**Polyurethane-coated ball-bearing idler roller**

**Who needs it and why**
- Builders of conveyors, sorters and lifts need a free-turning roller to carry and guide belts, pallets and carriages.
- Steel wheels are noisy and wear the track.

**Fit**
- The axle centre stands 40 mm from the track, so the roller is 80 mm across, within 0.3 mm.
- It turns between side plates 28 mm apart.
- The fixed axle is 25 mm, ISO 286 g6. The host clamps the roller's still part between two spacers, 31 mm outside diameter, and cuts them to length.
- Axle, spacers and nut are not supplied.

**Load and duty**
- 1,250 N radial at up to 0.9 m/s; 600 N at up to 1.8 m/s, both in steady running.
- 250 N sideways at the rim, in short pushes, either way.
- Bearing life of 20,000 hours at full radial load, without regreasing.

**Running**
- The axle drops 1.5 mm at most under full load.
- Run-out at the tread is 0.2 mm at most.
- A light carton must start it: 1 N at the rim.
- Mass is 0.45 kg at most, as moving carriages carry many.

**Environment**
- Dry indoor halls, with dust and cardboard fibre; no washing down.
- Air from -15 to +45 °C.

**Volume and making**
- 5,000 a year.
- We are a wheel and roller maker with machining, welding, rubber and plastics moulding, elastomer casting and assembly. Suppliers cover castings, forgings, pressings, plating and standard parts.

# The design

**What the roller must survive**

1. **Design loads.** I take 1,400 N radial and 300 N sideways, a little above the brief. One turn covers π × 80 = 251 mm, so 0.9 m/s is 215 rpm and 1.8 m/s is 430 rpm. I rate the roller for 1,400 N at 240 rpm and 700 N at 480 rpm.

2. **Which part turns.** The axle stands still and the load keeps its direction. Every point of the bearing's outer ring therefore passes through the load each turn, and the ring will creep in a loose seat. The inner ring doesn't creep this way and can have an easy fit on the axle.

**One bearing in the middle**

3. **Bearing size.** The axle fixes the bore at 25 mm.
   - A thin 25 × 42 × 9 bearing has a dynamic rating of about 7 kN. At the brief's load it lasts (7/1.25)³ = 176 million turns, or 13,600 hours at 215 rpm. That is too short.
   - A 25 × 47 × 12 bearing, at about 10 kN, lasts 512 million turns, or 39,700 hours, and would also do.
   - A 6205, 25 × 52 × 15, is rated at 14 kN and lasts 1,405 million turns, or 109,000 hours. I take it for the larger margin, as side pushes will tilt the bearing. Its static rating of 7.85 kN is 5.6 times my radial design load.

4. **One row or two.** Two 6205 bearings are 30 mm wide and don't fit between the plates. Two thin ones would fit and resist tilting better. They would need inner and outer spacing matched closely, or the host's nut would load the balls. The side pushes are short, so I use one 6205 on the tread's middle plane, where an even radial load doesn't tilt it. The price is a tilt of about 20 minutes of arc under 300 N at the rim, an estimate still to be tested. Makers usually allow such a bearing only 2 to 10 minutes, so this stays open: the bearing's maker must clear it for these short pushes, or a stiffer bearing arrangement must replace it.

5. **Shields.** Rubbing seals would keep out dust better, but their drag could use up the 0.04 N m that 1 N at the rim gives. The halls are dry, so water needs no seal. The 6205ZZ has steel shields that end 0.3 mm from the inner ring. They hold the grease and keep out coarse dirt. The 31 mm spacers stop on the inner ring's faces, 0.2 mm short of the shields.

**Holding a ring that wants to creep**

6. **Seat and compound.** The hub seat is 52 M7, 51.970 to 52.000 mm. With the ring at 51.987 to 52.000 mm, the fit runs from 0.013 mm loose to 0.030 mm tight. Retaining compound fills the loose pairings and locks the ring. Over 2,120 mm² at 2 MPa it holds about 4.2 kN, against a 300 N side load.

7. **Why no circlip.** A circlip would stop the ring sliding out but not creeping round. The compound is needed anyway, and it does both jobs.

8. **Shoulder.** A shoulder 5 mm long at the back stops the bearing on the middle plane, 5 mm below each hub face. Its 46 mm opening clears the 44.5 mm shield. After the edge chamfer its flat starts at 46.6 mm, so it touches only the outer ring.

**Sharing the radius between steel and polyurethane**

9. **Hub material.** From 20 to 75 °C an aluminium seat would open about 0.031 mm more than the bearing (11 × 10⁻⁶ × 52 × 55). That uses up even the tightest fit. Steel C45 expands with the ring.

10. **Hub diameter.** I choose 63 mm, which leaves 8.5 mm of tread.
    - A 70 mm hub with a 5 mm tread adds about 120 g and takes the roller to 0.51 kg, over the limit.
    - A 56 mm hub with a 12 mm tread leaves only 2 mm of steel round the bearing, and by the sum in point 11 it drops 1.4 mm, with little in hand.
    - At 63 mm the wall is 5.5 mm round the seat, and 4.8 mm at its thinnest, under the front keying groove.

11. **Tread hardness.** I choose 90 Shore A, with a modulus of about 40 MPa. Treating the tread as a bed of springs 21 mm wide, the drop at 1,400 N is (3 × 1,400 × 8.5 / (4 × 40 × 21 × √80))^⅔ = 1.1 mm. An 80 Shore A grade is about half as stiff and would drop about 1.8 mm, or 1.65 mm at the brief's 1,250 N, over the limit.

12. **Tread width and edges.** The roller is 25 mm wide, which leaves 1.5 mm to each plate. Tilting takes about 0.23 mm of that, and the bulge of the loaded tread takes some more. Edges of 2 mm radius keep the load off sharp corners that would tear, and leave 21 mm of flat.

13. **Bond and keys.** The tread is cast onto the blasted, primed rim. If only the bond over the 19 mm long contact patch carries the 300 N side load, it sees about 0.6 MPa in shear (300 / (19 × 25)). Three grooves, 3 mm wide and 0.5 mm deep, back it up against side load. A 0.3 mm knurl on the lands between them, drawn plain, does the same against turning.

**Making 5,000 a year**

- **Hub:** turned from seamless tube, which is already near the shape; a forging die would not pay. Rim, seat and shoulder are cut in one chucking, so they run true to each other. The back is then faced and the rim primed.
- **Tread:** poured round the hub in an open cup mould, cured, then turned. An injection-moulded tread this thick would sink as it cooled and need turning as well. Turning from the bearing seat holds 80 ± 0.2 mm and 0.1 mm run-out. The casting needs stock on the diameter and faces for shrinkage and bubbles.
- **Bought:** the 6205ZZ bearing, primer and retaining compound.

**Order of assembly**

1. Turn the hub and gauge its seat.
2. Mask the bore; degrease, blast, prime and preheat the rim.
3. Pour and cure the tread.
4. Turn the tread true to the seat and flush with the hub faces.
5. Degrease seat and ring, apply compound and press the bearing in from the front by its outer ring. It goes in after the oven and the blasting, which would harm its grease and raceways.
6. Let the compound cure, spin every roller, check run-out, and oil the bare steel.

**Check against the brief**

| Target | Verdict |
|---|---|
| 80 mm, within 0.3 | Met at 20 °C: ± 0.2 mm; growth of the warm tread to be tested. The bond makes the tread grow mostly in thickness, so at 75 °C I expect 0.3 to 0.5 mm from it (at most 17 × 3 × 170 × 10⁻⁶ × 55) and 0.04 mm from the hub, so up to 80.7 mm. Turned smaller, it would be too small when cold: the buyer must confirm that the limit applies at 20 °C only, or the tread and its limits must be redesigned |
| Between plates 28 mm apart | Met unloaded: 25 mm wide; clearance with the tread bulging under load to be tested |
| 25 g6 axle, 31 mm spacers | Met: the axle fit runs from 0.003 mm tight to 0.020 mm loose; spacers are 6.5 mm long |
| 0.45 kg | Met: hub 205 g, tread about 55 g, bearing 128 g; declared as 0.40 kg |
| 1,250 N and 250 N | To be tested: the bearing is sized for 1,400 N radial and the seat for 300 N sideways, but both loads together, with the tilt, are untried, as are tread and bond. The tilt is open, as it passes the makers' usual limit (point 4) |
| Steady speeds in 45 °C air | To be tested: estimated tread rise 30 K at full load and 25 K at top speed, so 75 °C against its 80 °C limit |
| -15 °C | To be tested; tread and bond are specified to -20 °C |
| 20,000 hours | Met for radial fatigue, at 109,000 hours, if the seat leaves the bearing some play (still open, see below); grease life and the effect of side pushes to be tested |
| Drop of 1.5 mm | To be tested, hot as well: 1.1 mm calculated |
| Run-out of 0.2 mm | Met: 0.1 mm about the seat, plus a few hundredths in the bearing |
| Starts at 1 N | To be tested: estimated torque under 0.02 N m, or 0.5 N at the rim |
| Dust | To be tested; the shields stop coarse dirt only |
| Quiet, kind to the track | To be tested |
| 5,000 a year | Met with turned tube and open moulds |

**Trade-offs and an open point**

- Full load at top speed would heat the tread by an estimated 60 K, to 105 °C in 45 °C air, beyond its limit. The two ratings must not be combined.
- A steady side load would shorten the bearing's life through tilt.
- Not accepted but open: the tightest seats can use up the bearing's play, which is why every roller is spun. A fit 0.030 mm tight takes about 0.016 mm of play, and the bearing may have only 0.005 mm. Spinning won't cure that; a looser seat, a bearing with more play, or both must be chosen before release.
- A worn bearing needs a heavy press to push it out, as heat would spoil the tread.
- The hub is bare oiled steel and will rust in the wet.

design.py (build123d, millimetres) builds the pieces and their assembly, and ends with product, the parts list, where each made piece names the folder of its shop programs. Its other words: bodies: what moves as one, the first standing still; joins: how the copies of a body hold; joints: a tree, each at 0 in the pose drawn; order: each copy with the way it comes from, and how far; show: about six seconds of the product at work; stands: false if it is held, hung or bolted down; mounted: what a wall, door or bench holds; part_of: the larger machine; in_place: wound, tied or threaded where it sits; carries: the load of its use; yearly: how many are made in a year; spec: the ratings, loads, sizes and flows of such a product; turn: leaves its place by turning; tolerances: datums, sizes and fits that matter, by piece.

FILE: design.py
"""Polyurethane idler roller 80 x 25 on one 6205ZZ bearing. Each piece lies about z, its front toward +z."""
from build123d import *


# Tread, 90 Shore A
TREAD_D = 80
WIDTH = 25
TREAD_EDGE_R = 2
TREAD_LIMITS = [-0.2, 0.2]
RUN_OUT = 0.1  # of the running face about the bearing seat

# Bearing 6205ZZ, ISO 15; the bore takes a 25 g6 axle
BEARING = "shielded ball bearing 6205ZZ, 25 x 52 x 15"  # normal play, 0.005 to 0.020; 0.008 is left on average in its seat
BORE_D = 25
BEARING_D = 52
BEARING_W = 15
BEARING_EDGE_R = 1
INNER_FACE_D = 31.5
INNER_LAND_D = 33.6
RUNNING_GAP = 0.3
RECESS_DEPTH = 1.5
SHIELD_D = 44.5
SHIELD_H = 1.3
SHIELD_FLAT_D = 39.5
SHIELD_RIM_W = 1  # curled into a groove of the outer ring; drawn as a solid bead
SHIELD_WEB = 0.4
NOTCHES = 13
NOTCH_W = 0.6

# Hub
HUB_D = 63
HUB_EDGE = 0.3
M7 = (-0.03, 0)  # ISO 286 limits at 52
INTERFERENCE = -sum(M7) / 2  # a light press; retaining compound locks the ring against creep and side load
SEAT_D = BEARING_D - INTERFERENCE  # housing seat 6205, 52 M7, finish-bored
SEAT_CORNER_R = 0.5
MOUTH_D = 52.4  # guides the bearing to its seat
MOUTH_DEPTH = 4
LEAD_IN = 0.6
SHOULDER_D = 46  # 6205 abutment; stops the outer ring with the bearing on the middle plane
GROOVES = 3  # key the tread against side load
GROOVE_PITCH = 7
GROOVE_W = 3
GROOVE_DEPTH = 0.5
KNURL_DEPTH = 0.3  # on the lands between the grooves, drawn plain; keys the tread against turning

# Ratings
RADIAL_LOAD = 1400  # N; estimated
SIDE_LOAD = 300  # N; estimated
TOP_RPM = 480
CELSIUS = [-20, 80]  # of the tread and its bond, their own rolling heat included
DUTY = [(RADIAL_LOAD, TOP_RPM // 2, 30), (RADIAL_LOAD // 2, TOP_RPM, 25)]  # steady running: N, rpm, K above the air


def ring(inside_d, outside_d, z0, z1):
    """Corners of a plain ring's half section."""
    return [(inside_d / 2, z0), (outside_d / 2, z0), (outside_d / 2, z1), (inside_d / 2, z1)]


def make_hub():
    face, floor = WIDTH / 2, -BEARING_W / 2
    with BuildPart() as hub:
        with BuildSketch(Plane.XZ) as section:
            Polygon((SHOULDER_D / 2, -face), (HUB_D / 2, -face), (HUB_D / 2, face), (MOUTH_D / 2, face),
                    (MOUTH_D / 2, face - MOUTH_DEPTH), (SEAT_D / 2, face - MOUTH_DEPTH - LEAD_IN),
                    (SEAT_D / 2, floor), (SHOULDER_D / 2, floor), align=None)
            shoulder, _, mouth, _ = section.vertices().group_by(Axis.X)
            chamfer([*shoulder, mouth.sort_by(Axis.Y)[-1]], HUB_EDGE)
            fillet(section.vertices().sort_by_distance((SEAT_D / 2, floor))[0], SEAT_CORNER_R)
            with Locations((HUB_D / 2, 0)), GridLocations(0, GROOVE_PITCH, 1, GROOVES):
                Rectangle(2 * GROOVE_DEPTH, GROOVE_W, mode=Mode.SUBTRACT)
        revolve(axis=Axis.Z)
    return hub.part


def make_tread():
    hub = make_hub()
    with BuildPart() as tread:
        with BuildSketch(Plane.XZ) as section:
            Polygon(*ring(HUB_D - 2 * GROOVE_DEPTH, TREAD_D, -WIDTH / 2, WIDTH / 2), align=None)
            fillet(section.vertices().group_by(Axis.X)[-1], TREAD_EDGE_R)
        revolve(axis=Axis.Z)
        add(hub, mode=Mode.SUBTRACT)
    return tread.part


def make_bearing_inner_ring():
    face = BEARING_W / 2
    with BuildPart() as inner:
        with BuildSketch(Plane.XZ) as section:
            Polygon(*ring(BORE_D, INNER_FACE_D, -face, face), align=None)
            fillet(section.vertices().group_by(Axis.X)[0], BEARING_EDGE_R)
            Polygon(*ring(INNER_FACE_D, INNER_LAND_D, RECESS_DEPTH - face, face - RECESS_DEPTH), align=None)
        revolve(axis=Axis.Z)
    return inner.part


def make_bearing_outer_ring():
    # Balls, cage and grease are one solid with this ring
    face = BEARING_W / 2
    with BuildPart() as outer:
        with BuildSketch(Plane.XZ) as section:
            Polygon(*ring(SHIELD_D, BEARING_D, -face, face), align=None)
            fillet(section.vertices().group_by(Axis.X)[-1], BEARING_EDGE_R)
            Polygon(*ring(INNER_LAND_D + 2 * RUNNING_GAP, SHIELD_D, RECESS_DEPTH - face, face - RECESS_DEPTH), align=None)
        revolve(axis=Axis.Z)
    return outer.part


def make_bearing_shield():
    """A raised flat, a cone down to a trough, and a curled rim with notches."""
    eye, rim = INNER_FACE_D / 2 + RUNNING_GAP, SHIELD_D / 2 - SHIELD_RIM_W
    with BuildPart() as shield:
        with BuildSketch(Plane.XZ) as section:
            Polygon(*ring(2 * rim, SHIELD_D, 0, SHIELD_H), align=None)
            fillet(section.vertices().group_by(Axis.Y)[-1], SHIELD_WEB)
            top = [(rim, SHIELD_WEB), (rim - SHIELD_WEB, SHIELD_WEB), (SHIELD_FLAT_D / 2, SHIELD_H), (eye, SHIELD_H)]
            Polygon(*top, *[(r, z - SHIELD_WEB) for r, z in reversed(top)], align=None)
        revolve(axis=Axis.Z)
        with BuildSketch(Plane.XY.offset(SHIELD_WEB)):
            with PolarLocations(SHIELD_D / 2, NOTCHES):
                Rectangle(2 * SHIELD_RIM_W + SHIELD_WEB, NOTCH_W)
        extrude(amount=SHIELD_H, mode=Mode.SUBTRACT)
    return shield.part


if __name__ == "__main__":
    axle = Location((0, 0, TREAD_D / 2), (90, 0, 0))
    recess = Location((0, 0, BEARING_W / 2 - RECESS_DEPTH))
    shield = make_bearing_shield()
    assembly = Compound(children=[
        axle * make_hub(),  # Hub-1
        axle * make_tread(),  # Tread-1
        axle * make_bearing_inner_ring(),  # Bearing inner ring-1
        axle * make_bearing_outer_ring(),  # Bearing outer ring-1
        axle * recess * shield,  # Bearing shield-1
        axle * Rotation(180, 0, 0) * recess * shield,  # Bearing shield-2
    ])

product = {
    "name": "Polyurethane idler roller 80 x 25, 6205ZZ",
    "yearly": 5000,
    "pieces": {
        "Hub": {"folder": "hub", "material": "steel C45", "finish": "steel"},
        "Tread": {"folder": "tread", "material": "cast polyurethane", "finish": "#b7d184 plastic"},  # a 90 Shore A elastomer
        # One bought bearing of 128 g; the outer ring's grams include balls, cage and grease
        "Bearing inner ring": {"bought": BEARING, "material": "bearing steel 100Cr6", "finish": "steel", "grams": 38},
        "Bearing outer ring": {"bought": BEARING, "material": "bearing steel 100Cr6", "finish": "steel", "grams": 86},
        "Bearing shield": {"bought": BEARING, "material": "steel DC01", "finish": "nickel", "grams": 2},
    },
    "bodies": {"axle": ["Bearing inner ring-1"],
               "wheel": ["Hub-1", "Tread-1", "Bearing outer ring-1", "Bearing shield-1", "Bearing shield-2"]},
    "joins": [["Tread-1", "Hub-1", "overmould"],  # cast on the blasted rim and bonded by its primer, a film that isn't drawn
              ["Bearing outer ring-1", "Hub-1", "press"],
              ["Bearing outer ring-1", "Hub-1", "glue"]],  # high-strength anaerobic retaining compound on the degreased seat
    "joints": [{"name": "turn", "type": "hinge", "on": "axle", "moves": "wheel", "at": [0, 0, TREAD_D / 2], "axis": [0, 1, 0]}],
    "order": [{"put": ["Hub-1"]},
              {"put": ["Tread-1"], "in_place": "poured"},
              {"put": ["Bearing outer ring-1", "Bearing inner ring-1", "Bearing shield-1", "Bearing shield-2"],
               "from": [0, -1, 0], "travel": WIDTH}],  # pressed by the outer ring; the bare steel is oiled last
    "show": [{"move": {"turn": 360}, "seconds": 4, "steady": True}, {"move": {"turn": 180}, "seconds": 2}],
    "carries": [{"on": ["Tread-1"], "newtons": RADIAL_LOAD}],
    "stands": False,
    "mounted": ["Bearing inner ring-1"],
    "part_of": "conveyor",
    "tolerances": {"Hub": {"general": "ISO 2768-mK",
                           "datums": [[(MOUTH_D + HUB_D) / 4, 0, WIDTH / 2], [SEAT_D / 2, 0, 0]],
                           "features": [{"at": [SEAT_D / 2, 0, 0], "size": [round(limit + INTERFERENCE, 3) for limit in M7], "ra": 1.6}]},
                   "Tread": {"datums": [[(HUB_D + TREAD_D) / 4, 0, WIDTH / 2], [HUB_D / 2, 0, GROOVE_PITCH / 2]],
                             "features": [{"at": [TREAD_D / 2, 0, 0], "size": TREAD_LIMITS, "position": RUN_OUT}]}},
    "spec": {"size": [TREAD_D, WIDTH, TREAD_D], "grams": 400, "rpm": TOP_RPM, "celsius": CELSIUS,
             "duty": [{"newtons": newtons, "rpm": rpm, "hottest_air": CELSIUS[1] - rise} for newtons, rpm, rise in DUTY],
             "mates": [["Bearing inner ring-1", "bearing 6205"], ["Hub-1", "housing seat 6205"]],
             "loads": [{"on": "Tread-1", "newtons": RADIAL_LOAD, "way": [0, 0, -1], "at": [0, 0, TREAD_D]},
                       {"on": "Tread-1", "newtons": SIDE_LOAD, "way": [0, 1, 0], "at": [0, 0, TREAD_D]}]},
}
